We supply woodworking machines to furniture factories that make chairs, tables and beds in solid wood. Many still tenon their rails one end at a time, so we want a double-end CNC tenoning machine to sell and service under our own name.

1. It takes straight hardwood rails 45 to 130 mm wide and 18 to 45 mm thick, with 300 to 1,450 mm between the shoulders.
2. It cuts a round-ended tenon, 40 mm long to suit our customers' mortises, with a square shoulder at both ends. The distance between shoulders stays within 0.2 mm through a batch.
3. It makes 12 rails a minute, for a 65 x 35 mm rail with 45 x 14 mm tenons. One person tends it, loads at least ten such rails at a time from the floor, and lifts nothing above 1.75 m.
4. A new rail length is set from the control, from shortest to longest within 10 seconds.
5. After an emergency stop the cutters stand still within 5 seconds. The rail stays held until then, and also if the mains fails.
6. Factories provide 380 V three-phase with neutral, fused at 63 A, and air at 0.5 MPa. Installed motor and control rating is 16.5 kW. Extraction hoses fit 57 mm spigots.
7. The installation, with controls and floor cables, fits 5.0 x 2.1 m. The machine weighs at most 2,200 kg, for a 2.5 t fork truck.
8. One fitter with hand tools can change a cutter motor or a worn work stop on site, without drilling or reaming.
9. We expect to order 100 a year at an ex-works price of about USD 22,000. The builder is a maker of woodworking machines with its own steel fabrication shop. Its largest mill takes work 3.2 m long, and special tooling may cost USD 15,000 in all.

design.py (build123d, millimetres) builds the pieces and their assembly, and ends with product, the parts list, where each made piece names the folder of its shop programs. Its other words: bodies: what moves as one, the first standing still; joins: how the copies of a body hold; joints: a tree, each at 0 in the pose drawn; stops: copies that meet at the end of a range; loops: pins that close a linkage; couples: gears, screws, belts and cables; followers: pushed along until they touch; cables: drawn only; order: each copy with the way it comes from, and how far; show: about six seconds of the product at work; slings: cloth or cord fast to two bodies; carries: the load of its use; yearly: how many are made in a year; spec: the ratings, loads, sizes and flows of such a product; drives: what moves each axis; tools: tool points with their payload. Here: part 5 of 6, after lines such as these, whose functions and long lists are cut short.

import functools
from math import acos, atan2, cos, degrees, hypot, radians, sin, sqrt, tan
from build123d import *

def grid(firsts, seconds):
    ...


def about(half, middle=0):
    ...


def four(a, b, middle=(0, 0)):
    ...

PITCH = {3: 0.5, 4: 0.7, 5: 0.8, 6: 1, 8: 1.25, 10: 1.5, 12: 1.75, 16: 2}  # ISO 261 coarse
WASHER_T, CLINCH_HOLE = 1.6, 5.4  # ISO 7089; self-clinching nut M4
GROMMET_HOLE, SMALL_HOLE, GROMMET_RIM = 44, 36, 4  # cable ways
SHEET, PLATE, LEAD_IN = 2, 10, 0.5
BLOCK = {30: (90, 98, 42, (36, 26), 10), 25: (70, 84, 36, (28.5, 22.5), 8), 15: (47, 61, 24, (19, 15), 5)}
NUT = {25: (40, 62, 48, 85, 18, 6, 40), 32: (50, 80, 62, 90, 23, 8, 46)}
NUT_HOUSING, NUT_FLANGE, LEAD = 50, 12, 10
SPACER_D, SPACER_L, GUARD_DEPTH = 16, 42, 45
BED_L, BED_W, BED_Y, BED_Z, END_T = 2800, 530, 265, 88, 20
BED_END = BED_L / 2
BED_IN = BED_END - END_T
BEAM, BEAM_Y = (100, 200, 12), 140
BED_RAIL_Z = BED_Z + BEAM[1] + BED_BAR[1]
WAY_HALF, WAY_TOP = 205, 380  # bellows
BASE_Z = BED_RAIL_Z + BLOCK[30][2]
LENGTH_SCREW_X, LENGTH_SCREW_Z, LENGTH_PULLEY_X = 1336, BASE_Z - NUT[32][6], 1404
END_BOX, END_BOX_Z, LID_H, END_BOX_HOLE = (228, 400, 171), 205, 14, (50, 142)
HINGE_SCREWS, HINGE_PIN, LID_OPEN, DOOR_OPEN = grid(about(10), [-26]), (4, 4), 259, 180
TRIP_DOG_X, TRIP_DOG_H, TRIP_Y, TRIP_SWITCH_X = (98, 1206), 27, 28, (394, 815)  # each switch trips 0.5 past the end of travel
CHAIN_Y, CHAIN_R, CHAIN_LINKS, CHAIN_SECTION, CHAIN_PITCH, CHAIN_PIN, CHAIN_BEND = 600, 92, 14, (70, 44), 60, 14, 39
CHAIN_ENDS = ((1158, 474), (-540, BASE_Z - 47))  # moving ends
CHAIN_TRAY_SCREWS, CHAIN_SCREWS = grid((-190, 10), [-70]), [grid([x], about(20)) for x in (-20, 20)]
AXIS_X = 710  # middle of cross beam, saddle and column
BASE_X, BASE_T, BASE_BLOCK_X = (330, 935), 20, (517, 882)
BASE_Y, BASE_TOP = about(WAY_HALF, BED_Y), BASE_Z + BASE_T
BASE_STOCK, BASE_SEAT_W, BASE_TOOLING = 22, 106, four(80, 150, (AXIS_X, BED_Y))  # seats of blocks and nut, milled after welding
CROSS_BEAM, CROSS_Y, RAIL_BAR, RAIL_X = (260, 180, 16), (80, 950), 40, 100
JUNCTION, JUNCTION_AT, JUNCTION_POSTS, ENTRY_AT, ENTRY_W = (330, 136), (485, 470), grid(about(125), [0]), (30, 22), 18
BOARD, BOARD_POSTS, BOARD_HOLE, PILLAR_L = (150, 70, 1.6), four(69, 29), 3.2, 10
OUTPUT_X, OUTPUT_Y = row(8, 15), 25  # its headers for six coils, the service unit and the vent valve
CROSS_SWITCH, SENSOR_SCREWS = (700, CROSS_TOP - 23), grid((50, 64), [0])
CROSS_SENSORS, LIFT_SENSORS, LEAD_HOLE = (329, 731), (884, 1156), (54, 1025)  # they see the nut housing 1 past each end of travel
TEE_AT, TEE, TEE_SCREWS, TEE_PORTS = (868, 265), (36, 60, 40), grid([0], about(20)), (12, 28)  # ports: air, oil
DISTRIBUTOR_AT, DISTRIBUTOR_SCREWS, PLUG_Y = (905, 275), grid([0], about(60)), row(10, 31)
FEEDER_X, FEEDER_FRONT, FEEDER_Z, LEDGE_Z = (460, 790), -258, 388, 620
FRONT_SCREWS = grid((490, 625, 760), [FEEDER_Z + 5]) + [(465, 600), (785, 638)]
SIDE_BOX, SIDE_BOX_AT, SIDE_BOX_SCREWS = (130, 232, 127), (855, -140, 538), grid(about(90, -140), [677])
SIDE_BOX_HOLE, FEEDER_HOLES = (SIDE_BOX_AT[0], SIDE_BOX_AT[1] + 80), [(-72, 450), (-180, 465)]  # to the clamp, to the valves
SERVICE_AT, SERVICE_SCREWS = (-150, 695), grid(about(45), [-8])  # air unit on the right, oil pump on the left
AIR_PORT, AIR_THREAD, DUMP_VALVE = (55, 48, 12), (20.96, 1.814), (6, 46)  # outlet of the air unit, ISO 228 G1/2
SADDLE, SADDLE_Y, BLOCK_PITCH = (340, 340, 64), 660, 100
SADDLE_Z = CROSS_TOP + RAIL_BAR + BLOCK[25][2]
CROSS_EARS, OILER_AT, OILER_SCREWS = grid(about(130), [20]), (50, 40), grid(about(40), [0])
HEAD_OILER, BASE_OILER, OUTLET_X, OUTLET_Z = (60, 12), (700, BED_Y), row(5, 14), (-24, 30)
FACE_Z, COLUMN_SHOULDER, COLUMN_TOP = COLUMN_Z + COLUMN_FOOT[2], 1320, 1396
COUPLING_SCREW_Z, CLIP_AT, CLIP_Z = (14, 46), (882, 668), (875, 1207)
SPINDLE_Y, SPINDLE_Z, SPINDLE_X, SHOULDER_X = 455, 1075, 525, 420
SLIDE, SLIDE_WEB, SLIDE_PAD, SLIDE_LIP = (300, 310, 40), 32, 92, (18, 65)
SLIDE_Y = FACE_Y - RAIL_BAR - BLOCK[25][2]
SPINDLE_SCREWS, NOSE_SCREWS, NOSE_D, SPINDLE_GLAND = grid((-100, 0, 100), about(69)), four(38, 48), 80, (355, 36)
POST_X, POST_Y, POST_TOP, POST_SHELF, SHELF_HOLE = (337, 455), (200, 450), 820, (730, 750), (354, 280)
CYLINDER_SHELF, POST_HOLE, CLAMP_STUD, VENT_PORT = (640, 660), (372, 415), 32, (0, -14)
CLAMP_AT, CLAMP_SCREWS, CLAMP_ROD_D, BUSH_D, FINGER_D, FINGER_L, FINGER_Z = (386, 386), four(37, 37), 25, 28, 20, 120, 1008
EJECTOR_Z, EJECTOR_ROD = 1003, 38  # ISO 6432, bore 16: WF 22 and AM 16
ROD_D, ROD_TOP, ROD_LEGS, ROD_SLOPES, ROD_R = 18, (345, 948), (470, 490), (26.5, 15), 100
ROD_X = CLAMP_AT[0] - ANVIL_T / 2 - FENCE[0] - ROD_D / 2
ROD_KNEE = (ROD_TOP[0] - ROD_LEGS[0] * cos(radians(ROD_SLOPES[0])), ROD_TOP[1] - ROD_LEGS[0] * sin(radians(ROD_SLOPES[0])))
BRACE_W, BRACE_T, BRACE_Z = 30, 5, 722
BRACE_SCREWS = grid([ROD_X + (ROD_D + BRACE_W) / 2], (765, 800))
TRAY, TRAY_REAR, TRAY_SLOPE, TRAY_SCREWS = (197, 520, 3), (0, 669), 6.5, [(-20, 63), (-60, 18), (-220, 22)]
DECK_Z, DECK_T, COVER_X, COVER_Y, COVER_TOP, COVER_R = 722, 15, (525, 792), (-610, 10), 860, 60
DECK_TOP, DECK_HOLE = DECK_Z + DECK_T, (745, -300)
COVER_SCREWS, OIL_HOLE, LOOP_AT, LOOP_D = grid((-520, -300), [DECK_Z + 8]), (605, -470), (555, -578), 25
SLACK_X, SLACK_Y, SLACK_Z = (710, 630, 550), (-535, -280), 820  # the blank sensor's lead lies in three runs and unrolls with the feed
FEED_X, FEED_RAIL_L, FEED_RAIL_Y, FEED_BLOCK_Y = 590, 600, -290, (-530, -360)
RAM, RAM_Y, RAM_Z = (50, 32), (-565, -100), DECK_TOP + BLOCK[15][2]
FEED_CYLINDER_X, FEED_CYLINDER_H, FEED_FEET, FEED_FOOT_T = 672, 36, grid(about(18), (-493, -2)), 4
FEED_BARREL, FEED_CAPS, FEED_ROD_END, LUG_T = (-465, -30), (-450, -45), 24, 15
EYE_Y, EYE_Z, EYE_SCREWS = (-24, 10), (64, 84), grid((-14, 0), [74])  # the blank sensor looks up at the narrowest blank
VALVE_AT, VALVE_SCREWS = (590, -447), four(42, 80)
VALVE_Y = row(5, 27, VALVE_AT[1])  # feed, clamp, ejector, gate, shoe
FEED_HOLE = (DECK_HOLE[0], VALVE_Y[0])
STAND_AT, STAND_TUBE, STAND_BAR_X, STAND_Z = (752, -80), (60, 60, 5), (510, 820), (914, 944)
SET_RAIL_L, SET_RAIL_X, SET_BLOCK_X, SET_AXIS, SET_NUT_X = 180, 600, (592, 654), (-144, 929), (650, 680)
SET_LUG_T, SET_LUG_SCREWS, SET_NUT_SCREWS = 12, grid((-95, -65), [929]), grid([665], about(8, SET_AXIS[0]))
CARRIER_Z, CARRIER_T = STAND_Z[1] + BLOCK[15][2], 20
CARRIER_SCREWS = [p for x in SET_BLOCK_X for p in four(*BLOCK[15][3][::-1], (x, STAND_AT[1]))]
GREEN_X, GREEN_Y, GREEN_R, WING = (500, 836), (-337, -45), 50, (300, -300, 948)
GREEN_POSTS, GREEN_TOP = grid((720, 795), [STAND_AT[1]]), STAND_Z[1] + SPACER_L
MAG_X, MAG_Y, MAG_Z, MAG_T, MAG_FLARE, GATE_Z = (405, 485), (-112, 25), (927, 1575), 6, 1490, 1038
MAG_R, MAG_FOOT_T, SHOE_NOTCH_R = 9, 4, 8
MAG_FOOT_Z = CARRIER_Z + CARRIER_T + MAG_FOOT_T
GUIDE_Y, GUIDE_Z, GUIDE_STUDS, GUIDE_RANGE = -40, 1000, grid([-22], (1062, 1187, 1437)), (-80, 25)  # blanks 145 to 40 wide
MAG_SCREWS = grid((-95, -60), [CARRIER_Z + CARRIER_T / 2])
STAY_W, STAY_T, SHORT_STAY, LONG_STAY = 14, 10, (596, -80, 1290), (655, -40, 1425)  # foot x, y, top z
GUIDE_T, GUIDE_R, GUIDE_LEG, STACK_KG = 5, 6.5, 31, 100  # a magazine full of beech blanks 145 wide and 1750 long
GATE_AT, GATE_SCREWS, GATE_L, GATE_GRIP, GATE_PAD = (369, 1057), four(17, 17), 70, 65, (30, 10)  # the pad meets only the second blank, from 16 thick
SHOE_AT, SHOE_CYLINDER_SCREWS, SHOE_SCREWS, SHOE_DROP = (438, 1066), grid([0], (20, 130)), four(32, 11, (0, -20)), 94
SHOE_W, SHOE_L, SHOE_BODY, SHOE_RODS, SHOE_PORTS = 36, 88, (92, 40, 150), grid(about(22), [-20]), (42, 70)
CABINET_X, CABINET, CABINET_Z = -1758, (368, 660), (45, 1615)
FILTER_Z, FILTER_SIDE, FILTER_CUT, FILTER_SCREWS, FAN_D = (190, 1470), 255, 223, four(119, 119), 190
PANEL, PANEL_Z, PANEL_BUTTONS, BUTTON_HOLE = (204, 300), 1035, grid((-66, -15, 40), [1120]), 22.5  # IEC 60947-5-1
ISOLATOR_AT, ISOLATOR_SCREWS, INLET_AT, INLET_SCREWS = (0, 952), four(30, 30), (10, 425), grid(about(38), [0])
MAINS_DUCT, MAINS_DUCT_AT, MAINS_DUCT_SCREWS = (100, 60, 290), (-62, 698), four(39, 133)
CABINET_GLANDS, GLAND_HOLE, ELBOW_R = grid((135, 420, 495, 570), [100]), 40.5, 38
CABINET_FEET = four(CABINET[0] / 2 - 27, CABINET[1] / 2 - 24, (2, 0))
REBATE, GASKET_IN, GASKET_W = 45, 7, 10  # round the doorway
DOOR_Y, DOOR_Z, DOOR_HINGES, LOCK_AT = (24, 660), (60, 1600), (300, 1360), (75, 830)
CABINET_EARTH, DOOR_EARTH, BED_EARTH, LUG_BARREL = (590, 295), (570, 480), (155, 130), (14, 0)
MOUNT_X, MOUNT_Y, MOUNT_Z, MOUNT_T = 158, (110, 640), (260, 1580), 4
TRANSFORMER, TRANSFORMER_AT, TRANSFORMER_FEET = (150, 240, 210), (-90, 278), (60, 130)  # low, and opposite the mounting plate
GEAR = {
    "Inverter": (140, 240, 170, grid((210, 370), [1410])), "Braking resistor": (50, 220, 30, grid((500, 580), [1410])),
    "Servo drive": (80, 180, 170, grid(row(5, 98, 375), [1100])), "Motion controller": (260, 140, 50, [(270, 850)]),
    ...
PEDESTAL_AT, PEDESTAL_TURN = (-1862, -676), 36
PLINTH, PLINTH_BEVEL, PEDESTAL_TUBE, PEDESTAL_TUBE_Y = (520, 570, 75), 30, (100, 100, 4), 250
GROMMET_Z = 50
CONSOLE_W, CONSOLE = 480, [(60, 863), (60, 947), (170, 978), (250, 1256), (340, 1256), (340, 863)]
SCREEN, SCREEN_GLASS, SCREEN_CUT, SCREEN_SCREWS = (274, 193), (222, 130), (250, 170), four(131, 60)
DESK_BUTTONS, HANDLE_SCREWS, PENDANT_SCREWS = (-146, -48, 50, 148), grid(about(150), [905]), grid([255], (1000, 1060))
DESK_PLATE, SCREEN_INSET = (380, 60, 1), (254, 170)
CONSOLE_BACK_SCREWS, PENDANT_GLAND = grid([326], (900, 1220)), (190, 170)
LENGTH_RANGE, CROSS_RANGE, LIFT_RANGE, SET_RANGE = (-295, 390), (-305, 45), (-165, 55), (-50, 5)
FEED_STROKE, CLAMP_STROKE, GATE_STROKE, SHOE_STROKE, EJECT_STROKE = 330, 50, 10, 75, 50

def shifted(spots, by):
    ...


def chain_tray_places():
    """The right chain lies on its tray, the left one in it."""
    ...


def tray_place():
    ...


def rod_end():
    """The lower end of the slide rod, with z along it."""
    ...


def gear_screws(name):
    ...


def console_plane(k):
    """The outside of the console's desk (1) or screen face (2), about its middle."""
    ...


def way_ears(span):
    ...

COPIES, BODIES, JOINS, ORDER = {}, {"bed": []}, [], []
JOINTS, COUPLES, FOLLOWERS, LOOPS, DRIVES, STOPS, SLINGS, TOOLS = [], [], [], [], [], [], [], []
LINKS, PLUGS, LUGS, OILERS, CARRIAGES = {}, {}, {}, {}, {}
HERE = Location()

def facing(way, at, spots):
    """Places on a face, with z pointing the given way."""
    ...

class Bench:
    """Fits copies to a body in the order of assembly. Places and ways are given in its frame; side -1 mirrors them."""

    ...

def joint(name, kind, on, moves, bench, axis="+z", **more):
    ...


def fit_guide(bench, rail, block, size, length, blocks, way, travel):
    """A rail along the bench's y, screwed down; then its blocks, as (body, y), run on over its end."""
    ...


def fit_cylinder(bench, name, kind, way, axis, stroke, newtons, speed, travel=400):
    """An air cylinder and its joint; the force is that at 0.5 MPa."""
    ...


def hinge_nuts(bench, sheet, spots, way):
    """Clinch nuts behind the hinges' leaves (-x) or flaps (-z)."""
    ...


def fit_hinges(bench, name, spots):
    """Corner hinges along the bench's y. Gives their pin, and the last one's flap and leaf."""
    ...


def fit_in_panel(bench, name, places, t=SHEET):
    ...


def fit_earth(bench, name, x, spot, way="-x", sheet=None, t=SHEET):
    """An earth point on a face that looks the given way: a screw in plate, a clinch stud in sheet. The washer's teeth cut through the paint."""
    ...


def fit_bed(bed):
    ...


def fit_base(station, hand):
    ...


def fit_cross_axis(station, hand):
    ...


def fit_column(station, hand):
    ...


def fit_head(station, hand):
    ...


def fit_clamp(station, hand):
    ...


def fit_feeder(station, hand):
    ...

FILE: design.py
def fit_magazine(station, hand):
    name, knob = "magazine " + hand, "knob " + hand
    blocks = [(name, SET_RAIL_X - x) for x in SET_BLOCK_X]
    fit_guide(station.at(Pos(SET_RAIL_X, STAND_AT[1], STAND_Z[1]) * Rot(0, 0, 90)), "Magazine rail", "Small block", 15, SET_RAIL_L, blocks, "-y", 400)
    screw_place = Pos(STAND_BAR_X[1], *SET_AXIS) * Rot(0, 90, 0)
    b = station.aside()
    turning = b.on(knob).at(screw_place)
    screw = turning.put("Setting screw")
    nut = b.on(name).put("Setting nut", Pos(sum(SET_NUT_X) / 2, *SET_AXIS), "-x", 100)
    tip = SET_NUT_X[0] + SET_RANGE[0] - STAND_BAR_X[1]
    washer = turning.put("Stop washer", Pos(0, 0, tip - 2), "-z", 20)
    turning.screws("Button screw M5x10", "+z", tip - 2, [(0, 0)])
    b.put("Setting lug", Pos(STAND_BAR_X[1], 0, SET_AXIS[1]), "+x", even=("z", 0))
    station.mount("setting screw " + hand, b, "+x")
    station.screws("Cap screw M6x16", "-x", STAND_BAR_X[1] + SET_LUG_T - 6, SET_LUG_SCREWS)
    magazine = station.on(name)
    magazine.put("Magazine carrier", Pos(0, 0, CARRIER_Z + CARRIER_T / 2), even=("z", 0))
    magazine.screws("Cap screw M5x30", "-z", CARRIER_Z + CARRIER_T, SET_NUT_SCREWS)

    b = magazine.aside()
    wall = b.put("Magazine wall")
    foot = b.put("Magazine foot", Pos(0, 0, MAG_FOOT_Z - MAG_FOOT_T / 2), "+x", even=("z", 0), weld=wall)
    stays = [("Short stay", SHORT_STAY)] + [("Long stay", LONG_STAY)] * (station.side > 0)
    for piece, (_, y, _) in stays:
        b.put(piece, Pos(MAG_X[1] + MAG_T, y, MAG_FOOT_Z), "+x", even=("y", 0), weld=[wall, foot])
    magazine.mount("magazine frame " + hand, b)
    magazine.screws("Cap screw M5x30", "-z", MAG_FOOT_Z, CARRIER_SCREWS)
    magazine.screws("Button screw M6x16", "+x", MAG_X[1], MAG_SCREWS)
    b = magazine.aside()
    guide = b.put("Front guide", Pos(0, GUIDE_Y, 0))
    b.put("Clinch stud", facing("+x", MAG_X[1] - GUIDE_T, GUIDE_STUDS), "-x", 30, press=guide)
    gate, shoe = (b.at(Pos(x, GUIDE_Y - GUIDE_T, z)) for x, z in (GATE_AT, SHOE_AT))
    fit_cylinder(gate, "gate " + hand, "Gate", "-y", "+y", GATE_STROKE, 750, 100)
    gate.screws("Cap screw M4x70", "+y", -GATE_GRIP, GATE_SCREWS)
    fit_cylinder(shoe, "shoe " + hand, "Shoe", "-y", "+z", SHOE_STROKE, 600, 200)
    shoe.screws("Cap screw M5x45", "+y", -SHOE_BODY[1], SHOE_CYLINDER_SCREWS)
    tongue = shoe.on("shoe " + hand).at(Pos(0, 0, -SHOE_DROP))
    TOOLS.append({"on": tongue.put("Shoe", HERE, "-z"), "at": tongue.point(0, SHOE_L / 2, 0), "payload_kg": STACK_KG / 2})
    tongue.screws("Cap screw M6x25", "+z", -PLATE, SHOE_SCREWS)
    magazine.mount("front guide " + hand, b, [(-16, 0, 0), (0, -30, 0), (0, 0, 700)])
    magazine.put("Washer M6", facing("+x", MAG_X[1] + MAG_T, GUIDE_STUDS), "+x", 20)
    magazine.put("Hex nut M6", facing("+x", MAG_X[1] + MAG_T + WASHER_T, GUIDE_STUDS), "+x", 20)

    station.put("Spacer", facing("+z", STAND_Z[1], GREEN_POSTS))
    b = station.aside()
    wall = b.put("Slide cover wall")
    b.put("Wing rib", Pos(0, WING[1] + SHEET, (COVER_TOP + WING[2]) / 2), "+y", even=("z", 0), weld=wall)
    b.put("Slide cover top", Pos(0, 0, GREEN_TOP + SHEET / 2), even=("z", 0), weld=wall)
    station.mount("slide cover " + hand, b, "+x", 600)
    station.screws("Cap screw M6x55", "-z", GREEN_TOP + SHEET, GREEN_POSTS)
    turning = station.on(knob).at(screw_place)
    turning.put("Setting knob", Pos(0, 0, SET_LUG_T), travel=60)
    turning.screws("Set screw M4x5", "+y", -10.97, [(0, SET_LUG_T + 10)])
    joint(name, "slide", station.body, name, turning, range=list(SET_RANGE))
    joint(knob, "hinge", station.body, knob, turning, range=[round(-v / PITCH[12] * 360) for v in SET_RANGE[::-1]])
    COUPLES.append({"follows": name, "drive": knob, "ratio": -PITCH[12] / 360, "between": [nut, screw]})
    STOPS.extend({"joint": name, "at": at, "between": [nut, other]} for at, other in zip(SET_RANGE, (washer, screw)))


def fit_trim(station, hand):
    station.put("Front panel", Pos(0, FEEDER_FRONT - SHEET / 2, 0), "-y", even=("y", 0))
    station.screws("Button screw M5x10", "+y", FEEDER_FRONT - SHEET, FRONT_SCREWS)
    station.put("Side box", Pos(*SIDE_BOX_AT), "+x", even=("y", 0))
    station.screws("Cap screw M6x12", "-x", FEEDER_X[1] + SHEET, SIDE_BOX_SCREWS)
    service = station.at(Pos(FEEDER_X[1], *SERVICE_AT))
    b = service.aside()
    b.put("Air unit" if station.side > 0 else "Oil pump", even=("y", 0))
    if station.side > 0:
        b.put("Dump valve", Pos(*AIR_PORT), "+y", 20)
    service.mount("service unit " + hand, b, [(5, 0, 0), (0, 0, 115), (200, 0, 0)])
    service.screws("Cap screw M6x12", "-x", 3, SERVICE_SCREWS, out=[(0, 0, 40), (200, 0, 0)])

    side = station.alike(Plane((AXIS_X + CROSS_BEAM[0] / 2, *JUNCTION_AT), (0, 1, 0), (1, 0, 0)).location)
    side.put("Board pillar", facing("+z", 0, BOARD_POSTS), travel=20)
    side.put("Terminal board", Pos(0, 0, PILLAR_L), travel=100)
    side.screws("Cap screw M3x6", "-z", PILLAR_L + BOARD[2], BOARD_POSTS, out=[(0, 0, 40), (0, 900, 0)])
    side.put("Spacer", facing("+z", 0, JUNCTION_POSTS), travel=100)
    b = side.aside()
    b.put("Junction cover", Pos(0, 0, SPACER_L + SHEET) * Rot(180, 0, 0))
    b.put("Cable entry", [Pos(x, y, ENTRY_AT[1]) for x, y in four((JUNCTION[0] - SHEET) / 2, ENTRY_AT[0])], "-z", 50)
    side.mount("junction cover " + hand, b, travel=100)
    side.screws("Cap screw M6x55", "-z", SPACER_L + SHEET, JUNCTION_POSTS)
    tees = station.at(Pos(*TEE_AT, BASE_TOP))
    tees.put("Tee block")
    tees.screws("Cap screw M5x50", "-z", TEE[2], TEE_SCREWS)
    box = station.at(Pos(*DISTRIBUTOR_AT, BASE_TOP))
    box.put("Sensor distributor", even=("y", 0))
    box.screws("Button screw M5x12", "-z", 4, DISTRIBUTOR_SCREWS)
    box.put("Sensor plug", [Pos(72, y, 40) for y in PLUG_Y], "+x", 20, even=("y", 0))


def fit_discharge(station, hand):
    tray = station.at(tray_place())
    tray.put("Tray", HERE, [(-70, 0, 0), (0, -600, 0)])
    tray.screws("Button screw M5x12", "+x", -TRAY[2], TRAY_SCREWS)
    b = station.aside()
    slide = b.put("Slide rod", Pos(ROD_X, *ROD_KNEE))
    b.put("Rod brace", Pos(BRACE_SCREWS[0][0], POST_Y[0], 0), "+x", weld=slide)
    end = b.at(rod_end() * Pos(0, 0, 4))
    end.put("Stop finger", HERE, "-z", 40, even=("z", 6))
    end.put("Clamp lever", Pos(ROD_D / 2, 0, 6) * Rot(0, 180, 0), "+x", 30, even=("z", 0))
    end.put("Rod washer", Pos(0, 0, -6), "-z", 20)
    end.screws("Button screw M6x12", "+z", -6, [(0, 0)])
    station.mount("slide rod " + hand, b, [(0, -10, 0), (-60, 0, 0), (0, -900, 0)])
    station.screws("Cap screw M6x30", "+x", ROD_X - ROD_D / 2, [ROD_TOP])
    station.screws("Cap screw M6x16", "+y", POST_Y[0] - BRACE_T, BRACE_SCREWS)


def fit_way_covers(bed):
    middle = bed.at(Pos(0, BED_Y, 0))
    ways = [("Middle bellows", about(BASE_X[0]), "station left", "station right"),
            ("End bellows", (BASE_X[1], BED_IN), "station right", "bed"), ("End bellows", (-BED_IN, -BASE_X[1]), "bed", "station left")]
    for piece, span, *ends in ways:
        SLINGS.append([middle.on(min(ends)).put(piece, Pos(sum(span) / 2, 0, 0)), *sorted(ends)])
        for body, ear in zip(ends, way_ears(span)):
            for way, s in (("-y", 1), ("+y", -1)):
                middle.on(body).screws("Button screw M5x10", way, s * (WAY_HALF + SHEET), [ear])


def chain_pivots(shift=0):
    """The pivots of a drag chain as (x, z) from its driver as drawn, with the driver moved so far: two runs and a half circle."""
    half_turn = radians(180) * CHAIN_R

    def on_track(u, bend):
        past = shift + u - bend
        a = min(max(past, 0), half_turn) / CHAIN_R
        return Vector(bend + CHAIN_R * sin(a) + min(past, 0) - max(past - half_turn, 0), CHAIN_R * (cos(a) - 1))

    bend = (CHAIN_LINKS * CHAIN_PITCH - half_turn + CHAIN_PITCH + shift) / 2
    for _ in range(6):
        pivots, u = [on_track(0, bend)], 0
        for _ in range(CHAIN_LINKS):
            for _ in range(6):
                u += CHAIN_PITCH - (on_track(u, bend) - pivots[-1]).length
            pivots.append(on_track(u, bend))
        bend += (CHAIN_PITCH - pivots[-1].X) / 2
    return pivots


def chain_slopes(shift=0):
    pivots = chain_pivots(shift)
    return [degrees(atan2(abs(b.Y - a.Y), b.X - a.X)) for a, b in zip(pivots, pivots[1:])]


def chain_bends(shift=0):
    slopes = chain_slopes(shift)
    return [b - a for a, b in zip([0] + slopes, slopes)]


def fit_chains(bed):
    w, h = (v / 2 for v in CHAIN_SECTION)
    for hand, (x, z), tray, grip in zip(("right", "left"), CHAIN_ENDS, chain_tray_places(), (6, BASE_TOP - CHAIN_ENDS[1][1] - h - 6)):
        b = bed.aside()
        start = b.at(Pos(x, CHAIN_Y, z))
        holder, anchor = start.on("station " + hand), start.at(Pos(CHAIN_PITCH, 0, -2 * CHAIN_R))
        holder.put("Chain driver")
        LINKS[hand] = [start.on(f"chain {hand} {k}").at(Pos(p.X, 0, p.Y) * Rot(0, slope, 0)) for k, (p, slope) in enumerate(zip(chain_pivots(), chain_slopes()), 1)]
        for before, link in zip([holder] + LINKS[hand], LINKS[hand] + [anchor]):
            link.put(*(("Chain anchor", HERE, "-x") if link is anchor else ("Chain link", HERE, "+x")), 60)
            for way, y in (("+y", w), ("-y", -w)):
                link.on(before.body).put("Chain pin", facing(way, y, [(0, 0)]), way, 20)
        # Moulded stops in the links end this range; they are left undrawn
        for before, link, bend in zip([holder] + LINKS[hand], LINKS[hand], chain_bends()):
            joint(link.body, "hinge", before.body, link.body, link, "+y", range=[round(-1 - bend, 1), round(CHAIN_BEND - bend, 1)], limp=True)
        LOOPS.append({"between": [link.body, anchor.body], "at": anchor.point(0, 0, 0), "axis": anchor.way("+y")})
        b.put("Chain tray", tray, "-z")
        b.screws("Button screw M5x10", "+z", z - 2 * CHAIN_R - h - 9, shifted(CHAIN_SCREWS[1], (x, CHAIN_Y)))
        bed.mount("chain " + hand, b, "+y", 600)
        bed.at(tray).screws("Cap screw M6x12", "-y", 3, CHAIN_TRAY_SCREWS)
        bed.on(holder.body).screws(f"Cap screw M5x{grip + 6:.0f}", "-z", z + h + 6 + grip, shifted(CHAIN_SCREWS[0], (x, CHAIN_Y)))


def fit_cabinet(bed):
    cabinet = bed.aside().at(Pos(CABINET_X, 0, 0))
    half, depth = CABINET[0] / 2, CABINET[1]
    floor = cabinet.put("Cabinet floor", Pos(0, depth / 2, CABINET_Z[0]))
    cabinet.put("Cabinet foot", [Pos(x, depth / 2 + y, 0) for x, y in CABINET_FEET], "-z", weld=floor)
    level, outside, hinges = CABINET_Z[0] + SHEET, -half - LID_H, [-z for z in DOOR_HINGES]
    corner = Plane((outside, depth, 0), (0, 1, 0), (-1, 0, 0)).location
    cabinet.put("Transformer bearer", [Pos(0, y, level) for y in about(TRANSFORMER_FEET[1], TRANSFORMER_AT[1])], weld=floor)
    front = cabinet.put("Cabinet front", HERE, "-y", 700, weld=floor)
    b = cabinet.aside()
    rear = b.put("Cabinet back", Pos(0, depth, 0), weld=[floor, front])
    hinge_nuts(b.at(corner), rear, hinges, "-x")
    cabinet.mount("cabinet back", b, "+y")
    b = cabinet.aside()
    fit_earth(b, "cabinet", MOUNT_X, CABINET_EARTH, "-x", b.put("Mounting plate", Pos(MOUNT_X, 0, 0), weld=front), MOUNT_T)
    cabinet.mount("mounting plate", b, travel=1500)
    roof = cabinet.put("Cabinet end", Pos(0, depth / 2, CABINET_Z[1] - SHEET), weld=[front, rear])
    for plate, z in ((floor, CABINET_Z[0]), (roof, CABINET_Z[1] - REBATE)):
        cabinet.put("Cabinet lip", Pos(-half, depth / 2, z), "-x", weld=[plate, front, rear])
    doorway = [(0, 300, 0), (-500, 0, 0)]
    for piece, z, clear in zip(("Filter fan", "Outlet filter"), FILTER_Z, (40, -40)):
        cabinet.put(piece, Pos(0, 0, z), "-y")
        cabinet.screws("Button screw M4x8", "-y", SHEET, shifted(FILTER_SCREWS, (0, z)), out=[(0, 100, 0), (0, 0, clear)] + doorway)
    cabinet.put("Switch panel", Pos(0, 0, PANEL_Z), "-y")
    cabinet.put("Isolator", Pos(ISOLATOR_AT[0], -1, ISOLATOR_AT[1]), "-y")
    cabinet.screws("Button screw M4x10", "-y", SHEET, shifted(ISOLATOR_SCREWS, ISOLATOR_AT), out=doorway)
    for piece, spot in zip(("Start button", "Off button", "Power lamp"), PANEL_BUTTONS):
        fit_in_panel(cabinet, piece, facing("-y", -1, [spot]), SHEET + 1)
    cabinet.put("Inlet box", Pos(INLET_AT[0], 0, INLET_AT[1]), "-y")
    cabinet.screws("Button screw M4x8", "-y", SHEET, shifted(INLET_SCREWS, INLET_AT), out=doorway)
    cabinet.put("Conduit elbow", Plane((half, *CABINET_GLANDS[0]), (0, -1, 0), (1, 0, 0)).location, "+x", 60)
    cabinet.put("Conduit gland", facing("+x", half, CABINET_GLANDS[1:]), "+x", 60)
    cabinet.put("Gland nut", facing("+x", half - SHEET, CABINET_GLANDS), [(-40, 0, 0), (0, 0, 40), (-500, 0, 0)])
    cabinet.put("Small grommet", facing("+y", SHEET, [INLET_AT]), doorway, press=front)
    cabinet.put("Mains duct", Pos(MAINS_DUCT_AT[0], SHEET, MAINS_DUCT_AT[1]), doorway)
    cabinet.screws("Button screw M4x8", "+y", 0, shifted(MAINS_DUCT_SCREWS, MAINS_DUCT_AT))
    transformer = cabinet.at(Pos(*TRANSFORMER_AT, level + PLATE))
    transformer.put("Transformer", HERE, [(0, 0, 40), (-400, 0, 0)])
    transformer.screws("Cap screw M6x12", "-z", 3, four(*TRANSFORMER_FEET), out=[(0, 0, 250), (-400, 0, 0)])
    for piece, (*_, places) in GEAR.items():
        cabinet.put(piece, [Pos(MOUNT_X, y, z) for y, z in places], "-x", 450)
        cabinet.screws("Button screw M4x8", "+x", MOUNT_X - 3, [s for at in places for s in shifted(gear_screws(piece), at)])

    door = cabinet.aside().on("door")
    leaf = door.put("Cabinet door", Plane((outside, sum(DOOR_Y) / 2, sum(DOOR_Z) / 2), (0, 1, 0), (1, 0, 0)).location)
    hinge_nuts(door.at(corner), leaf, hinges, "-z")
    door.put("Door gasket", Pos(outside, 0, 0), "+x", 60, glue=leaf)
    fit_earth(door, "door", outside + SHEET, DOOR_EARTH, "+x", leaf)
    lock = door.at(Plane((outside, *LOCK_AT), (0, 1, 0), (-1, 0, 0)).location)
    pair = lock.step([lock.add("Lock barrel"), lock.on("lock").add("Lock insert")], "+z", 60)
    lock.put("Panel nut", Pos(0, 0, -SHEET), "-z", 40)
    lock.on("lock").put("Lock cam", HERE, "-z", 40)
    lock.on("lock").screws("Cap screw M6x12", "+z", -37.1, [(0, 0)])
    cabinet.mount("door", door, [(0, 20, 0), (-200, 0, 0)])
    pin, wide_open = fit_hinges(cabinet.at(corner), "door", hinges)
    joint("door", "hinge", "bed", "door", pin, "+y", range=[0, DOOR_OPEN], after={"lock": 90}, holds_by="hand")
    joint("lock", "hinge", "door", "lock", lock, holds_by=pair)  # its own stops allow a quarter turn, and a square carries the cam
    STOPS.extend([{"joint": "door", "at": 0, "between": [leaf, front]}, {"joint": "door", "at": DOOR_OPEN, "between": wide_open}])
    bed.mount("cabinet", cabinet, "-x")


def fit_pedestal(bed):
    b = bed.aside().at(PEDESTAL)
    half = CONSOLE_W / 2
    plinth = b.put("Plinth", Pos(0, PLINTH[1] / 2, PLINTH[2]))
    post = b.put("Pedestal post", Pos(0, PEDESTAL_TUBE_Y, PLINTH[2]), weld=plinth)
    floor = b.put("Console floor", Pos(0, 0, CONSOLE[0][1]), weld=post)
    face = b.put("Console face", weld=floor)
    b.put("Console side", Pos(-half - SHEET / 2, 0, 0), "-x", weld=[floor, face])
    b.put("Console pendant side", Pos(half + SHEET / 2, 0, 0), "+x", weld=[floor, face])
    b.put("Grommet", facing("+y", PEDESTAL_TUBE_Y + PEDESTAL_TUBE[1] / 2, [(0, PLINTH[2] + GROMMET_Z)]), "+y", press=post)
    b.put("Grommet", facing("+z", CONSOLE[0][1] + 3, [(0, PEDESTAL_TUBE_Y)]), [(0, 0, 30), (0, 300, 0)], press=floor)
    front = b.at(Pos(0, CONSOLE[0][0], HANDLE_SCREWS[0][1]))
    posts = [front.add("Handle post", Rot(0, turn, 0) * Pos(HANDLE_SCREWS[1][0], 0, 0)) for turn in (0, 180)]
    front.step(posts + [front.add("Handle tube")], "-y")
    b.screws("Button screw M6x12", "-y", CONSOLE[0][0] + SHEET, HANDLE_SCREWS)
    b.put("Pendant", Pos(half + SHEET, 0, 0), "+x")
    b.screws("Button screw M4x8", "+x", half, PENDANT_SCREWS)
    fit_in_panel(b, "Pendant socket", facing("-z", CONSOLE[0][1], [PENDANT_GLAND]), 3)
    desk = b.at(console_plane(1).location)
    desk.put("Desk plate")
    for piece, x in zip(("Start button", "Stop button", "Selector", "Selector"), DESK_BUTTONS):
        fit_in_panel(desk, piece, [Pos(x, 0, DESK_PLATE[2])], SHEET + DESK_PLATE[2])
    screen = b.at(console_plane(2).location)
    screen.step([screen.add("Touchscreen"), screen.add("Screen glass")], "+z")
    screen.screws("Button screw M4x8", "+z", -SHEET, SCREEN_SCREWS)
    panel = b.aside()
    sheet = panel.put("Console back")
    for way, x in (("+x", SHEET - half), ("-x", half - SHEET)):
        panel.put("Clinch nut", facing(way, x, CONSOLE_BACK_SCREWS), way, 10, press=sheet)
    b.mount("console back", panel, "+y")
    b.screws("Button screw M4x8", "+x", -half - SHEET, CONSOLE_BACK_SCREWS)
    b.screws("Button screw M4x8", "-x", half + SHEET, CONSOLE_BACK_SCREWS)
    bed.mount("pedestal", b, "-y")


PEDESTAL = Pos(*PEDESTAL_AT, 0) * Rot(0, 0, PEDESTAL_TURN)
BED = Bench("bed", ORDER)
STATIONS = {hand: Bench("station " + hand, ORDER, side=side) for hand, side in (("right", 1), ("left", -1))}
fit_bed(BED)
for hand, station in STATIONS.items():
    fit_base(station, hand)
fit_way_covers(BED)
fit_chains(BED)
for stage in (fit_cross_axis, fit_trim, fit_column, fit_head, fit_clamp, fit_feeder, fit_magazine, fit_discharge):
    for hand, station in STATIONS.items():
        stage(station, hand)
fit_cabinet(BED)
fit_pedestal(BED)

# ================================================================ cables and hoses
# Rails
#   380 V 3N~ 43 A  inlet box, four-pole isolator and 50 A breaker, mains filter, two contactors in series, terminal strip, a 20 A breaker for each inverter
#   220 V 3~ 26 A   16 A breaker, 10 kVA transformer and 25 A servo breaker, for the five servo drives (23 A rated in all)
#   220 V 1~ 2 A    a phase and the neutral, ahead of the contactors: a 4 A breaker for the power supply, a 2 A breaker for the filter fan
#   24 V 10 A       power supply, for controller, safety relay, screen, brakes and sensors
#   24 V 3 A        valve rail, through an instant contact of the safety relay: dump valve, valve banks, oil pump
#   24 V 0.3 A      vent rail, through the delayed break contact of the safety relay and the controller's standstill output: the clamps' vent valves
#   earth           the strip's earth bar to the studs of cabinet, door and bed, and by a core of each power cable to its motor
# Loads
#   spindle motors  380 V 11 A, 16.5 A peak   an inverter each, with braking resistor   4 x 2.5 mm2 screened, d 11
#   cross motors    220 V 6 A, 18 A peak      a servo drive each                        4 x 1.5 mm2, d 10
#   lift motors     220 V 4 A, 12 A peak      a servo drive each; 24 V 0.9 A brake      4 x 1.5 + 2 x 0.75 mm2, d 10
#   length motor    220 V 3 A, 9 A peak       a servo drive; 24 V 0.5 A brake           4 x 1.5 + 2 x 0.75 mm2, d 10
#   encoders        5 V 0.2 A                 feedback input of their drive             3 x 2 x 0.25 mm2, d 8
#   valves, pump    24 V 1.8 A a station      controller outputs, by the terminal board 12 x 0.5 mm2, d 10; leads d 4 to 10
#   sensors         24 V 0.3 A a station      controller inputs, by the distributor     25 x 0.14 mm2, d 8; leads d 4
#                   ends of each servo axis; blank; air, oil; feed and ejector at both ends; clamp open, and under pressure; gate shut; shoe at three heights
#   screen, pendant 24 V 0.5 A                controller                                d 12, in the conduit
#   stop button     24 V, two channels        safety relay                              4 x 0.75 mm2, d 8, in the conduit
#   filter fan      220 V 0.2 A               runs with the breaker on                  3 x 0.75 mm2, d 6
# Emergency stop, category 1 of IEC 60204-1
#   at once         the valve rail goes dead and the dump valve vents all cylinders; check valves hold the clamps, gates and shoes where they are.
#                   The controller halts, the servo drives stop, and the inverters brake the cutters (0.007 kg m2 at 4.4 N m: 2 s)
#   after 3 s       safe torque off, the brakes fall in, both contactors drop; if both inverters have reported standstill, the vent valves let the clamps go
# Mains failure
#   the cutters coast; the valves of clamps and gates rest in their gripping position and the vent valves stay shut, so the work stays clamped
CABLES = []
SHEATH, AIR, OIL, EARTH = "black rubber", "#e4e6e8 plastic", "#d8d890 plastic", "#8fb52a plastic"
STRAND_PITCH, HOSE_LANE, BEND_RATIO, FLOOR_LANE, WIRING_X = 11.2, 20.5, 8, 720, -75

PACK = [(0, 0)] + [(STRAND_PITCH * sin(radians(a)), STRAND_PITCH * cos(radians(a))) for a in range(0, 360, 60)]


def via(bench, *points):
    return [(bench.body, Vector(bench.point(*p))) for p in points]


def legs(route):
    """The stretch before and after each corner."""
    spans = [b - a for (_, a), (_, b) in zip(route, route[1:])]
    return list(zip(spans[:1] + spans, spans + spans[-1:]))


def strand(route, left, up):
    """The route of one cable in a loom, so far beside and above the loom's middle where it starts."""
    start = legs(route)[0][0].normalized()
    side = Vector(0, 0, 1).cross(start).normalized()
    off, corners = side * left + start.cross(side) * up, []
    for (body, p), (before, after) in zip(route, legs(route)):
        mitre = (before.normalized() + after.normalized()).normalized()
        corners.append((body, p + off - before * (off.dot(mitre) / before.dot(mitre))))
        off -= mitre * (2 * off.dot(mitre))
    return corners


def cable(d, route, finish=SHEATH):
    """Lays a cable along a route and rounds its corners."""
    halves = [tan(radians(a.get_angle(b)) / 2) for a, b in legs(route)]
    through = []
    for (body, p), (before, after), last, half, coming in zip(route, legs(route), [0] + halves, halves, halves[1:] + [0]):
        u, v = before.normalized(), after.normalized()
        if half < 0.01 or body.startswith("chain"):
            marks = [(p, (u + v).normalized())]
        else:
            setback = half * min(BEND_RATIO * d, 0.96 * before.length / (last + half), 0.96 * after.length / (half + coming))
            marks = [(p - u * setback, u), (p + v * setback, v)]
        through += [[body, [round(c, 1) for c in at], [round(c, 3) for c in way]] for at, way in marks]
    CABLES.append({"d": d, "finish": finish, "through": through})


def terminal(name, k=0, pole=0):
    """From a terminal of the switchgear out to the wiring in front of it; pole runs from -1 to 1 along its row."""
    if name == "Transformer":
        x, y, z = TRANSFORMER_AT[0] + 20, TRANSFORMER_AT[1] + 0.36 * TRANSFORMER[1] * pole, CABINET_Z[0] + SHEET + PLATE + TRANSFORMER[2]
        return via(SWITCHGEAR, (x, y, z), (x, y, z + 50))
    w, h, d, places = GEAR[name]
    y, z = places[k][0] + 0.36 * w * pole, places[k][1] - h / 2 + 12
    return via(SWITCHGEAR, (MOUNT_X - d + 2, y, z), (MOUNT_X - d - 8, y, z), (WIRING_X + 20 * pole, y, z))


def drop(start, gland):
    """From a terminal down to 160 above the level of a gland."""
    return start + via(SWITCHGEAR, (start[-1][1].X - CABINET_X, CABINET_GLANDS[gland][0], 260))


def outlet(gland):
    y, z = CABINET_GLANDS[gland]
    return via(SWITCHGEAR, (WIRING_X, y, z), (CABINET[0] / 2 + 85, y, z))


def mouth(gland):
    """Where a gland grips its conduit."""
    return via(SWITCHGEAR, (CABINET[0] / 2 + 34, *CABINET_GLANDS[gland]))


def plug(name, k, straight=45):
    """Into the elbow of a motor's power (0) or encoder (1) plug."""
    return via(PLUGS[name][k], (32, 0, 32 + straight), (32, 0, 32))


def tee(station, gallery, end, aside=0):
    """Out of the air (0) or oil (1) gallery of a station's tee block, at its front (-1) or rear (1)."""
    x, z = TEE_AT[0] + aside, BASE_TOP + TEE_PORTS[gallery]
    return via(station, *[(x, TEE_AT[1] + end * y, z) for y in (TEE[1] / 2, TEE[1])])


def through_chain(hand):
    x, z = CHAIN_ENDS[hand == "left"]
    middles = [corner for link in LINKS[hand][::-1] for corner in via(link, (CHAIN_PITCH / 2, 0, 0))]
    return via(BED, (x - 70, CHAIN_Y, z - 2 * CHAIN_R), (x + 20, CHAIN_Y, z - 2 * CHAIN_R)) + middles + via(BED.on("station " + hand), (x - 20, CHAIN_Y, z), (x - 65, CHAIN_Y, z))


def wire_cabinet():
    duct = [(MAINS_DUCT_AT[0] + 32, 45, z) for z in about(MAINS_DUCT[2] / 2 - 20, MAINS_DUCT_AT[1])]
    cable(16, via(SWITCHGEAR, (INLET_AT[0], -14, INLET_AT[1]), (INLET_AT[0], 55, INLET_AT[1]), *duct, (0, 45, ISOLATOR_AT[1] - 27)))
    cable(14, via(SWITCHGEAR, (0, 70, ISOLATOR_AT[1]), (0, 125, ISOLATOR_AT[1])) + terminal("Breaker", 0, -1)[::-1])
    links = [(14, ("Breaker", 0, 0), ("Mains filter", 0, -1)), (14, ("Mains filter", 0, 1), ("Contactor", 0, 0)), (14, ("Contactor", 0, 1), ("Contactor", 1, 1)),
             (14, ("Contactor", 1, 0), ("Terminal strip", 0, 0.8)), (14, ("Terminal strip", 0, -0.8), ("Branch breakers", 0, 1)),
             (9, ("Branch breakers", 0, -0.1), ("Transformer", 0, 1)), (8, ("Breaker", 0, 1), ("Branch breakers", 0, -0.4)), (6, ("Branch breakers", 0, -0.7), ("Power supply", 0, -1)),
             (6, ("Power supply", 0, 0), ("Motion controller", 0, 1)), (6, ("Power supply", 0, 1), ("Safety relay", 0, -1)),
             (14, ("Transformer", 0, -1), ("Servo breaker", 0, 1))]
    instant, delayed = ("Safety relay", 0, -0.7), ("Safety relay", 0, -0.35)
    # The stop input; then the valve rail and the vent rail, which go on in the two valve cables
    links += [(5, instant, ("Motion controller", 0, -0.15)), (6, instant, ("Motion controller", 0, 0.3)), (5, delayed, ("Motion controller", 0, 0.5))]
    for k in range(2):
        links += [(11, ("Branch breakers", 0, k / 3 + 0.25), ("Inverter", k, -1)), (8, ("Inverter", k, 1), ("Braking resistor", k, 0)),
                  (5, ("Motion controller", 0, k / 10 - 1), ("Inverter", k, -0.5)), (5, instant, ("Inverter", k, -0.2)), (5, delayed, ("Contactor", k, -1))]
    for k in range(5):
        links += [(11, ("Servo breaker", 0, k / 3 - 1), ("Servo drive", k, -1)), (5, ("Motion controller", 0, k / 10 - 0.7), ("Servo drive", k, -0.6)),
                  (4, instant, ("Servo drive", k, -0.35)), (4, delayed, ("Servo drive", k, -0.1))]
    for d, start, end in links:
        cable(d, terminal(*start) + terminal(*end)[::-1])
    for k, (x, z) in enumerate(PANEL_BUTTONS):
        cable(4, terminal("Safety relay", 0, k / 4) + via(SWITCHGEAR, (WIRING_X - 30, 110, z - 80), (x, 70, z), (x, 33, z)))
    cable(6, terminal("Branch breakers", 0, -1) + via(SWITCHGEAR, (WIRING_X, 125, FILTER_Z[0]), (WIRING_X, 79, FILTER_Z[0])))
    cable(6, terminal("Terminal strip", 0, 1) + via(LUGS["cabinet"], (*LUG_BARREL, 200), (*LUG_BARREL, 13)), EARTH)
    slack = via(SWITCHGEAR, (-130, 525, 367), (-130, 525, 200), (-150, 604, 200))  # a hanging loop, which the door draws out as it opens
    cable(6, terminal("Terminal strip", 0, 0.55) + slack + via(LUGS["door"], (*LUG_BARREL, 50), (*LUG_BARREL, 13)), EARTH)
    cable(6, drop(terminal("Terminal strip", 0, 0.3), 1) + strand(outlet(1), 0, -11) + via(LUGS["bed"], (*LUG_BARREL, 45), (*LUG_BARREL, 13)), EARTH)
    hole = (BED_END + END_BOX[0] / 2 + END_BOX_HOLE[0], END_BOX_Z + END_BOX_HOLE[1])
    loom = outlet(1) + via(BED, (-1440, 520, 14), (-1440, FLOOR_LANE + 45, 14), (1000, FLOOR_LANE + 45, 14), (1300, 570, 150), (1410, 560, 150), (1480, 505, 160), (hole[0], 512, 230), (hole[0], 512, hole[1]), (hole[0], 455, hole[1]))
    cable(25, mouth(1) + loom[1:-1] + via(BED, (hole[0], BED_Y + END_BOX[1] / 2, hole[1])))  # conduit
    for k, d in enumerate((10, 8)):
        cable(d, drop(terminal("Servo drive", 2, 0.3 + 0.7 * k), 1) + strand(loom, 10 * k - 5, 0) + plug("length", k))


def wire_pedestal():
    stand, (y, z) = BED.at(PEDESTAL), CABINET_GLANDS[0]
    rear, level = PEDESTAL_TUBE_Y + PEDESTAL_TUBE[1] / 2 + GROMMET_RIM, PLINTH[2] + GROMMET_Z
    elbow = CABINET[0] / 2 + 10 + ELBOW_R
    floor = via(SWITCHGEAR, (elbow, y - ELBOW_R, z), (elbow, -10, z))
    floor += via(BED, (-1740, -290, 20), (-1880, -150, 45), (-2000, -40, 100), (-2200, 120, 40), (-2420, 170, 20), (-2620, -30, 20))
    floor += via(stand, (-290, rear + 330, 20), (0, rear + 290, level), (0, rear, level))
    cable(38, floor)
    loom = outlet(0)[:1] + via(SWITCHGEAR, (elbow - ELBOW_R, y, z), (elbow, y, z)) + floor + via(stand, (0, PEDESTAL_TUBE_Y - 10, level), (0, PEDESTAL_TUBE_Y, 890))
    screen, desk = (stand.at(console_plane(k).location) for k in (2, 1))
    cable(12, drop(terminal("Motion controller", 0, 0), 0) + strand(loom, 0, 6) + via(screen, (0, -50, -85), (0, -50, -36)))
    cable(8, drop(terminal("Safety relay", 0, 1), 0) + strand(loom, 0, -6)[:-1] + via(stand, (-10, PEDESTAL_TUBE_Y, 935)) + via(desk, (DESK_BUTTONS[1], 60, -24), (DESK_BUTTONS[1], 11, -24)))
    for x in DESK_BUTTONS[:1] + DESK_BUTTONS[2:]:
        cable(4, via(desk, (x, 0, -34), (x, 0, -60), (x, 110, -60)) + via(screen, (0.7 * x, -60, -65), (0.7 * x, -60, -36)))
    x, y = CONSOLE_W / 2 + SHEET + 16, PENDANT_SCREWS[0][0]
    cable(6, via(stand, (*PENDANT_GLAND, CONSOLE[0][1] + 34), (*PENDANT_GLAND, 935), (150, 270, 970)) + via(screen, (110, -30, -70), (110, -30, -36)))
    cable(15, via(stand, (x + 2.5, y, 820), (x + 8, y, 520), (x + 1, y - 6, 425)))  # the coiled stretch of the pendant's lead
    cable(8, via(stand, (x, y, 960), (x + 8, y, 520), (x - 4, y - 10, 362), (PENDANT_GLAND[0] + 20, PENDANT_GLAND[1] + 30, 362), (*PENDANT_GLAND, CONSOLE[0][1] - 26)))


def wire_motors(station, hand):
    """The loom from the cabinet through the drag chain, and on to the three motors, the terminal board and the distributor."""
    right = hand == "right"
    column, head, chain, gland = station.on("column " + hand), station.on("head " + hand), through_chain(hand), 2 + right
    floor = via(BED, (950, CHAIN_Y, chain[0][1].Z), (700, FLOOR_LANE, 20), (-1330, FLOOR_LANE, 20)) if right else via(BED, (-1390, CHAIN_Y, chain[0][1].Z))
    lead = via(station, (1035, 585, 420), (965, 570, 420)) if right else via(station, (880, CHAIN_Y, chain[-1][1].Z), (965, CHAIN_Y, 380))
    rise = via(station, (960, 660, 520), (925, 720, 640)) + via(column, (895, 715, 750), (*CLIP_AT, CLIP_Z[0] - 50), (*CLIP_AT, CLIP_Z[0] + 50))
    top = via(column, (*CLIP_AT, CLIP_Z[1] + 110))
    lift, cross, board_z = "lift " + hand, "cross " + hand, JUNCTION_AT[1] - ENTRY_AT[0]
    gland_x, gland_y = SPINDLE_X + SPINDLE_GLAND[0], SPINDLE_Y + SPINDLE_GLAND[1]
    strands = [
        (11, ("Inverter", right, 0.3), lead + rise, via(head, (918, 640, SPINDLE_Z), (918, gland_y, SPINDLE_Z), (gland_x, gland_y, SPINDLE_Z))),
        (10, ("Servo drive", 4 * right, 0.3), lead + rise + top, plug(lift, 0)),
        (8, ("Servo drive", 4 * right, 1), lead + rise + top, via(column, (830, 622, 1430), (823, 620, 1500)) + plug(lift, 1, 25)),
        (10, ("Servo drive", 1 + 2 * right, 0.3), lead[:1], via(station, (1015, 680, 345)) + plug(cross, 0, 70)),
        (8, ("Servo drive", 1 + 2 * right, 1), lead[:1], via(station, (995, 680, 345)) + plug(cross, 1)),
        (10, ("Motion controller", 0, 0.2 + 0.4 * right), lead[:1], via(station, (985, 650, board_z), (930, 700, board_z), (ENTRY_X, 700, board_z), (ENTRY_X, JUNCTION_AT[0], board_z))),
        (8, ("Motion controller", 0, 0.4 + 0.4 * right), lead[:1], via(station, (947, 520, 403), (947, DISTRIBUTOR_AT[1] + 165, 403))),
    ]
    cable(38, mouth(gland) + outlet(gland)[1:] + floor[::-1] + chain[:1])  # conduit
    cable(34, chain[-1:] + lead + rise)  # wrap
    for (d, source, together, alone), (a, b) in zip(strands, PACK):
        behind = strand(chain[:1] + floor + outlet(gland)[::-1], -a, b)[:0:-1]
        cable(d, drop(terminal(*source), gland) + behind + strand(chain + together, a, b) + alone)


def front_loom(station):
    """From the base plate round the front panel to the underside of the deck."""
    return via(station, (900, 85, 390), (900, -80, 350), (850, -170, 390), (820, -282, 461), (740, -282, 455), (688, -285, 495), (669, -300, 640))


def post_loom(station):
    """From under the deck through the feeder box and a conduit into the clamp post."""
    x, z = POST_HOLE
    return via(station, (575, -305, 680), (575, -200, 680), (560, *FEEDER_HOLES[0]), (x, *FEEDER_HOLES[0]), (x, 80, z), (x, 290, z), (x, 290, 480))


def magazine_loom(station, hand):
    """From the deck up to the cylinders on the front guide."""
    return via(station, (*DECK_HOLE, 805), (745, -190, 825), (745, -190, 935)) + via(station.on("magazine " + hand), (500, -185, 935), (465, -140, 960), (465, -135, 1040))


def wire_valves(station):
    """From the terminal board to the valve bank, the clamp's vent valve, and the dump valve on the right or the oil pump on the left."""
    low, high = about(ENTRY_AT[0], JUNCTION_AT[1])
    service, vent = (via(station, (ENTRY_X, JUNCTION_AT[0] + station.side * x, JUNCTION_AT[1] + OUTPUT_Y - 4), (ENTRY_X, JUNCTION_AT[0] + station.side * x, z), (ENTRY_X, 270, z))
                     for x, z in zip(OUTPUT_X[-2:], (low - 2, low + 3)))
    cable(10, via(station, (ENTRY_X, JUNCTION_AT[0], high), (ENTRY_X, 270, high), (880, 170, 420)) + front_loom(station) + via(station, (715, -368, 712), (VALVE_AT[0] + 50, -368, 712)))
    x, y = SIDE_BOX_HOLE[0] + 8, SIDE_BOX_HOLE[1]
    coil = SERVICE_AT[0] + AIR_PORT[1] + DUMP_VALVE[1] - 5
    end = [(x, y, 600), (850, -30, 680), (850, -30, 745), (850, coil, 745)] if station.side > 0 else [(x, y, 660), (x, SERVICE_AT[0] + 68, 660)]
    cable(6, service + via(station, (885, 60, 430), (x, y, 470), *end))
    z = CYLINDER_SHELF[0] + VENT_PORT[1]
    cable(4, vent + strand(front_loom(station), 0, 9) + strand(post_loom(station), 0, 10) + via(station, (CLAMP_AT[0], 265, 540), (CLAMP_AT[0], 265, z), (CLAMP_AT[0], CLAMP_AT[1] - 87, z)))


def wire_sensors(station, hand):
    column, feed, magazine = (station.on(f"{body} {hand}") for body in ("column", "feed", "magazine"))
    ports = [via(station, (DISTRIBUTOR_AT[0] + 86, y, 406), (1010, y, 406), (1010, y, 440), (905, y, 440)) for y in (DISTRIBUTOR_AT[1] + v for v in PLUG_Y)]
    loom = front_loom(station)
    deck = via(station, (700, DECK_HOLE[1], 680), (*DECK_HOLE, 680), (*DECK_HOLE, 775))
    cable(24, loom)  # wrap
    cable(4, ports[0] + strand(loom, 9, 0) + strand(deck, 12, 0) + via(station, (FEED_CYLINDER_X + 24, DECK_HOLE[1] + 12, 775)))
    (outer, middle, inner), (front, rear), z = SLACK_X, SLACK_Y, SLACK_Z
    slack = via(station, (*LOOP_AT, z), (outer, LOOP_AT[1], z), (outer, rear, z), (middle, rear, z)) + via(feed, (middle, front, z), (inner, front, z))
    slack += via(feed, (inner, -160, z), (FEED_X, -160, z), (FEED_X, -160, 902), (550, -225, 902), (329, -225, 902), (329, -180, 965), (329, EYE_Y[0], 965))
    loop = via(station, (LOOP_AT[0], -230, 668), (*LOOP_AT, 640), (*LOOP_AT, DECK_TOP))
    cable(LOOP_D, loop)  # conduit
    cable(4, ports[1] + strand(loom, -9, 0) + via(station, (660, -290, 685), (640, -170, 685), (LOOP_AT[0], -170, 673)) + loop + slack)
    cable(4, ports[1] + via(station, (870, 60, 420), (*SIDE_BOX_HOLE, 470), (*SIDE_BOX_HOLE, 600), (855, -60, 645), (855, -123 if station.side > 0 else -82, 645)))
    face = GUIDE_Y - GUIDE_T
    switches = [(2, (SHOE_AT[0] + 30, face - SHOE_BODY[1], SHOE_AT[1] + 110)), (3, (SHOE_AT[0] + 30, face - SHOE_BODY[1], SHOE_AT[1] + 25)), (3, (GATE_AT[0], face - GATE_L, GATE_AT[1]))]
    for (port, (x, y, z)), lane in zip(switches, ((-6, -7), (0, -9), (6, -7))):
        cable(4, ports[port] + strand(loom, *lane) + strand(deck[:2] + magazine_loom(station, hand), *lane)[:-1] + via(magazine, (x, -140, 1010), (x, -140, z), (x, y, z)))
    x, z = CLAMP_AT[0], CYLINDER_SHELF[0] - 60
    cable(4, ports[4] + strand(loom, 6, 7) + strand(post_loom(station), 10, 2) + via(station, (x, 300, z), (x, CLAMP_AT[1] - 47, z)))
    x, y = SHELF_HOLE[0] + 5, SHELF_HOLE[1]
    cable(4, ports[5] + strand(loom, -6, 7) + strand(post_loom(station), -10, 2) + via(station, (x, y, 580), (x, y, 785), (x, 410, 800), (x, 430, 900), (x, 430, EJECTOR_Z - 9)))
    for x, y in zip((776, 786), CROSS_SENSORS):
        cable(4, ports[7] + via(station, (880, 150, 555), (x, 150, 555), (x, y - 60, 555), (776, y - 9, 555)))
    cable(4, ports[8] + via(station, (895, CROSS_SWITCH[0], 475), (852, CROSS_SWITCH[0], 475), (852, CROSS_SWITCH[0], CROSS_SWITCH[1] - 10)))
    x, z, hand_hole = AXIS_X + LEAD_HOLE[0], LEAD_HOLE[1], FACE_Z + 160
    inside = via(station, (985, 660, 525), (945, 735, 650)) + via(column, (880, 830, 860), (AXIS_X, 830, hand_hole), (AXIS_X, 740, hand_hole), (x, 680, z), (x, 605, z))
    for lane, end in zip((-2.5, 2.5), (LIFT_SENSORS[0] + 9, LIFT_SENSORS[1] - 9)):
        cable(4, ports[9][:3] + strand(inside, lane, 0) + via(column, (x, 607, end)))
    if station.side > 0:
        inner, outer = TRIP_SWITCH_X
        cable(4, ports[6] + via(station, (875, 45, 400), (875, 45, 335), (outer + 15, 45, 335)))
        cable(5, via(station, (outer - 15, 45, 335), (660, 42, 325), (568, 40, 283), (475, 42, 325), (inner + 15, 45, 335)))


def pipe_station(station, hand):
    magazine = station.on("magazine " + hand)
    feed, clamp, ejector, gate_valve, shoe_valve = VALVE_Y
    loom = via(station, (485, -365, 680)) + post_loom(station)
    cable(27, via(station, (FEEDER_X[0], *FEEDER_HOLES[0])) + loom[4:6] + via(station, (POST_HOLE[0], POST_Y[0], POST_HOLE[1])))  # conduit
    for s, cap in zip((-1, 1), FEED_CAPS):
        x, z = CLAMP_AT[0] + 22 * s, CYLINDER_SHELF[0] - 50 + 30 * s
        cable(8, via(station, (520, clamp + 4 * s, 693), (485, clamp + 4 * s, 693)) + strand(loom, 4.5 * s, -4) + via(station, (x, 290, z), (x, CLAMP_AT[1] - 47, z)))
        x, y, port = SHELF_HOLE[0], SHELF_HOLE[1] + 3.5 * s, 430 + 40 * s
        start = via(station, (520, ejector + 4 * s, 693), (492, ejector + 4 * s, 693))
        cable(6, start + strand(loom, 4.5 * s, 4) + via(station, (x, y, 580), (x, y, 785), (x, min(port, 425), 800), (x, port, 920), (x, port, EJECTOR_Z - 10)))
        x, y, port = FEED_HOLE[0], feed + 4.5 * s, RAM_Y[1] + cap
        cable(8, via(station, (648, y, 693), (x, y, 693), (x, y, 790), (x - 19, port, 790), (FEED_CYLINDER_X + 26, port, 790)))
    loom, face = via(station, (700, -406, 693), (DECK_HOLE[0], -400, 693), (*DECK_HOLE, 693)) + magazine_loom(station, hand), GUIDE_Y - GUIDE_T
    for s, port in zip((-1, 1), SHOE_PORTS):
        gate, shoe = face - 22 + 10 * s, SHOE_AT[1] + port
        cable(5, via(station, (648, gate_valve, 693 + 4 * s)) + strand(loom, -3, 3 * s) + via(magazine, (450, -125 + 3 * s, 1110), (GATE_AT[0], -115 + 3 * s, 1130), (GATE_AT[0], gate, 1125 + 4 * s), (GATE_AT[0], gate, GATE_AT[1] + 30)), AIR)
        cable(5, via(station, (648, shoe_valve, 693 + 4 * s)) + strand(loom, 3, 3 * s) + via(magazine, (SHOE_AT[0], -135, shoe), (SHOE_AT[0], face - SHOE_BODY[1] - 11, shoe)), AIR)
    inside = via(station, (835, *FEEDER_HOLES[1]), (700, *FEEDER_HOLES[1]), (620, -200, 715), (620, VALVE_AT[1] + 90, 715))
    cable(8, tee(station, 0, -1, -8) + via(station, (860, 160, 395), (850, 40, 400), (840, -70, 465)) + inside)


def oil_points(carriage, side):
    """Five ways from the outer edge of a saddle or head slide, under it: to its outer blocks, its ball nut and its inner blocks."""
    flank, nut = 0.34 * BLOCK[25][0], (NUT_HOUSING + NUT_FLANGE) / 2
    outer = [[(145, y, -22), (RAIL_X + flank, y, -22)] for y in about(BLOCK_PITCH)]
    inner = [[(145, y / 2, -22), (125, y / 2, -7), (-52, y / 2, -7), (-52, y, -22), (flank - RAIL_X, y, -22)] for y in about(BLOCK_PITCH)]
    middle = [(145, nut, -22), (125, nut, -7), (75, nut, -7), (55, nut, -NUT[25][6]), (NUT[25][1] / 2, nut, -NUT[25][6])]
    return [via(carriage, *[(side * x, y, z) for x, y, z in way]) for way in (outer[0], inner[0], middle, inner[1], outer[1])]


def oil_station(station, hand):
    """Base, saddle and head slide each have a distributor, with a line to each of their four guide blocks and to their ball nut."""
    column, head, s = station.on("column " + hand), station.on("head " + hand), station.side
    inlet, far = (62, 47) if s > 0 else (47, 62)
    x, y, z = AXIS_X + s * OILER_AT[0], SADDLE_Y - SADDLE[1] / 2 - 9, SADDLE_Z + OILER_AT[1]
    cable(5, via(station, (*TEE_AT, BASE_TOP + TEE[2]), (*TEE_AT, 422), (930, 280, 470), (930, 300, 640)) + via(column, (900, y, z), (x + inlet, y, z)))
    spot = (AXIS_X + SLIDE[0] / 2 + 9, SLIDE_Y - HEAD_OILER[1])
    loop = via(column, (x - far, y, z), (x - far - 25, y, z), (x - far - 25, y, z + 65), (915, y, z + 65), (915, 660, 820), (910, 660, 1130))
    cable(5, loop + via(head, (900, 585, 1120), (900, 570, 1030), (*spot, 1030), (*spot, SPINDLE_Z + HEAD_OILER[0] - inlet)), OIL)
    saddle, slide = CARRIAGES["cross " + hand], CARRIAGES["lift " + hand]
    corner = via(saddle, (s * 130, -190, 88), (s * 185, -190, 88), (s * 185, -190, -22), (s * 145, -145, -22))
    for k, (outlet_x, under_saddle, under_slide) in enumerate(zip(OUTLET_X, oil_points(saddle, s), oil_points(slide, s))):
        lane = (3.5 * sin(radians(72 * k)), 3.5 * cos(radians(72 * k)))
        cable(4, via(OILERS["cross " + hand], (outlet_x, -9, OUTLET_Z[1]), (outlet_x, -9, 48)) + strand(corner, *lane) + under_saddle, OIL)
        cable(4, via(OILERS["lift " + hand], (-s * outlet_x, -9, OUTLET_Z[1]), (-s * outlet_x, -9, 55), (-s * (outlet_x - 25), 5, 55)) + under_slide, OIL)
    z, flank = BASE_TOP - BASE_STOCK - 9, BEAM_Y - 0.34 * BLOCK[30][0]
    cable(5, via(station, (*TEE_AT, BASE_TOP), (*TEE_AT, BASE_Z), (*TEE_AT, z - 8), (BASE_OILER[0] + inlet, BED_Y, z)), OIL)
    nut = (BASE_BLOCK_X[0] - (NUT_HOUSING + NUT_FLANGE) / 2, -1, NUT[32][1] / 2, LENGTH_SCREW_Z)
    for outlet_x, (x, way, reach, level) in zip(OUTLET_X, [nut] + [(x, way, flank, BED_RAIL_Z + 16) for x, way in grid(BASE_BLOCK_X, (-1, 1))]):
        start, lane = BASE_OILER[0] + outlet_x, BED_Y + way * (50 + reach / 4)
        cable(4, via(station, (start, BED_Y - OUTLET_Z[way < 0], z), (start, lane, z), (x, lane, level), (x, BED_Y + way * reach, level)), OIL)


def pipe_supplies():
    """Air from the filter regulator and dump valve on the right station, and oil from the pump on the left, reach the other station through both chains."""
    right, left = STATIONS.values()
    x, y, z = FEEDER_X[1] + AIR_PORT[0], SERVICE_AT[0], SERVICE_AT[1] + AIR_PORT[2]
    cable(12, via(right, (x + 2, -275, 592), (x - 10, -270, z), (x, y - AIR_PORT[1], z)), AIR)
    hole = (SIDE_BOX_HOLE[0] - 8, SIDE_BOX_HOLE[1])
    dump = y + AIR_PORT[1] + sum(DUMP_VALVE) / 2
    cable(8, via(right, (x, dump, z - 20), (x, dump, z - 60), (*hole, 590), (*hole, 490), (890, 100, 430)) + tee(right, 0, -1, 8)[::-1])
    cable(5, via(left, (x, y + 32, z), (*hole, z), (*hole, 490), (890, 100, 440)) + tee(left, 1, -1)[::-1])
    (air_right, air_left), (oil_right, oil_left) = (
        [strand(through_chain("right"), lane, 0) + via(right, (1000, 540, 450), (910, 490, 405)) + tee(right, k, 1, 8)[::-1],
         strand(through_chain("left"), lane, 0) + via(left, (905, CHAIN_Y + lane, CHAIN_ENDS[1][1]), (905, 520, 400)) + tee(left, k, 1, 8)[::-1]]
        for k, lane in enumerate(about(HOSE_LANE)))
    cable(8, air_right)
    cable(8, air_left)
    lane, ahead = FLOOR_LANE - 40, CHAIN_Y - HOSE_LANE
    floor = via(BED, (950, ahead, air_right[0][1].Z), (700, lane, 8), (-1700, lane, 8), (-1700, 260, 8), (-1460, 240, 8), (-1460, ahead, 45), (-800, ahead, 45), (-700, ahead, air_left[0][1].Z))
    cable(14, air_right[:1] + floor + air_left[:1], "#d81f1a rubber")
    cable(5, oil_left[::-1] + via(BED, (-680, 625, 100), (-680, lane - 15, 5), (700, lane - 15, 5), (950, 625, oil_right[0][1].Z)) + oil_right)
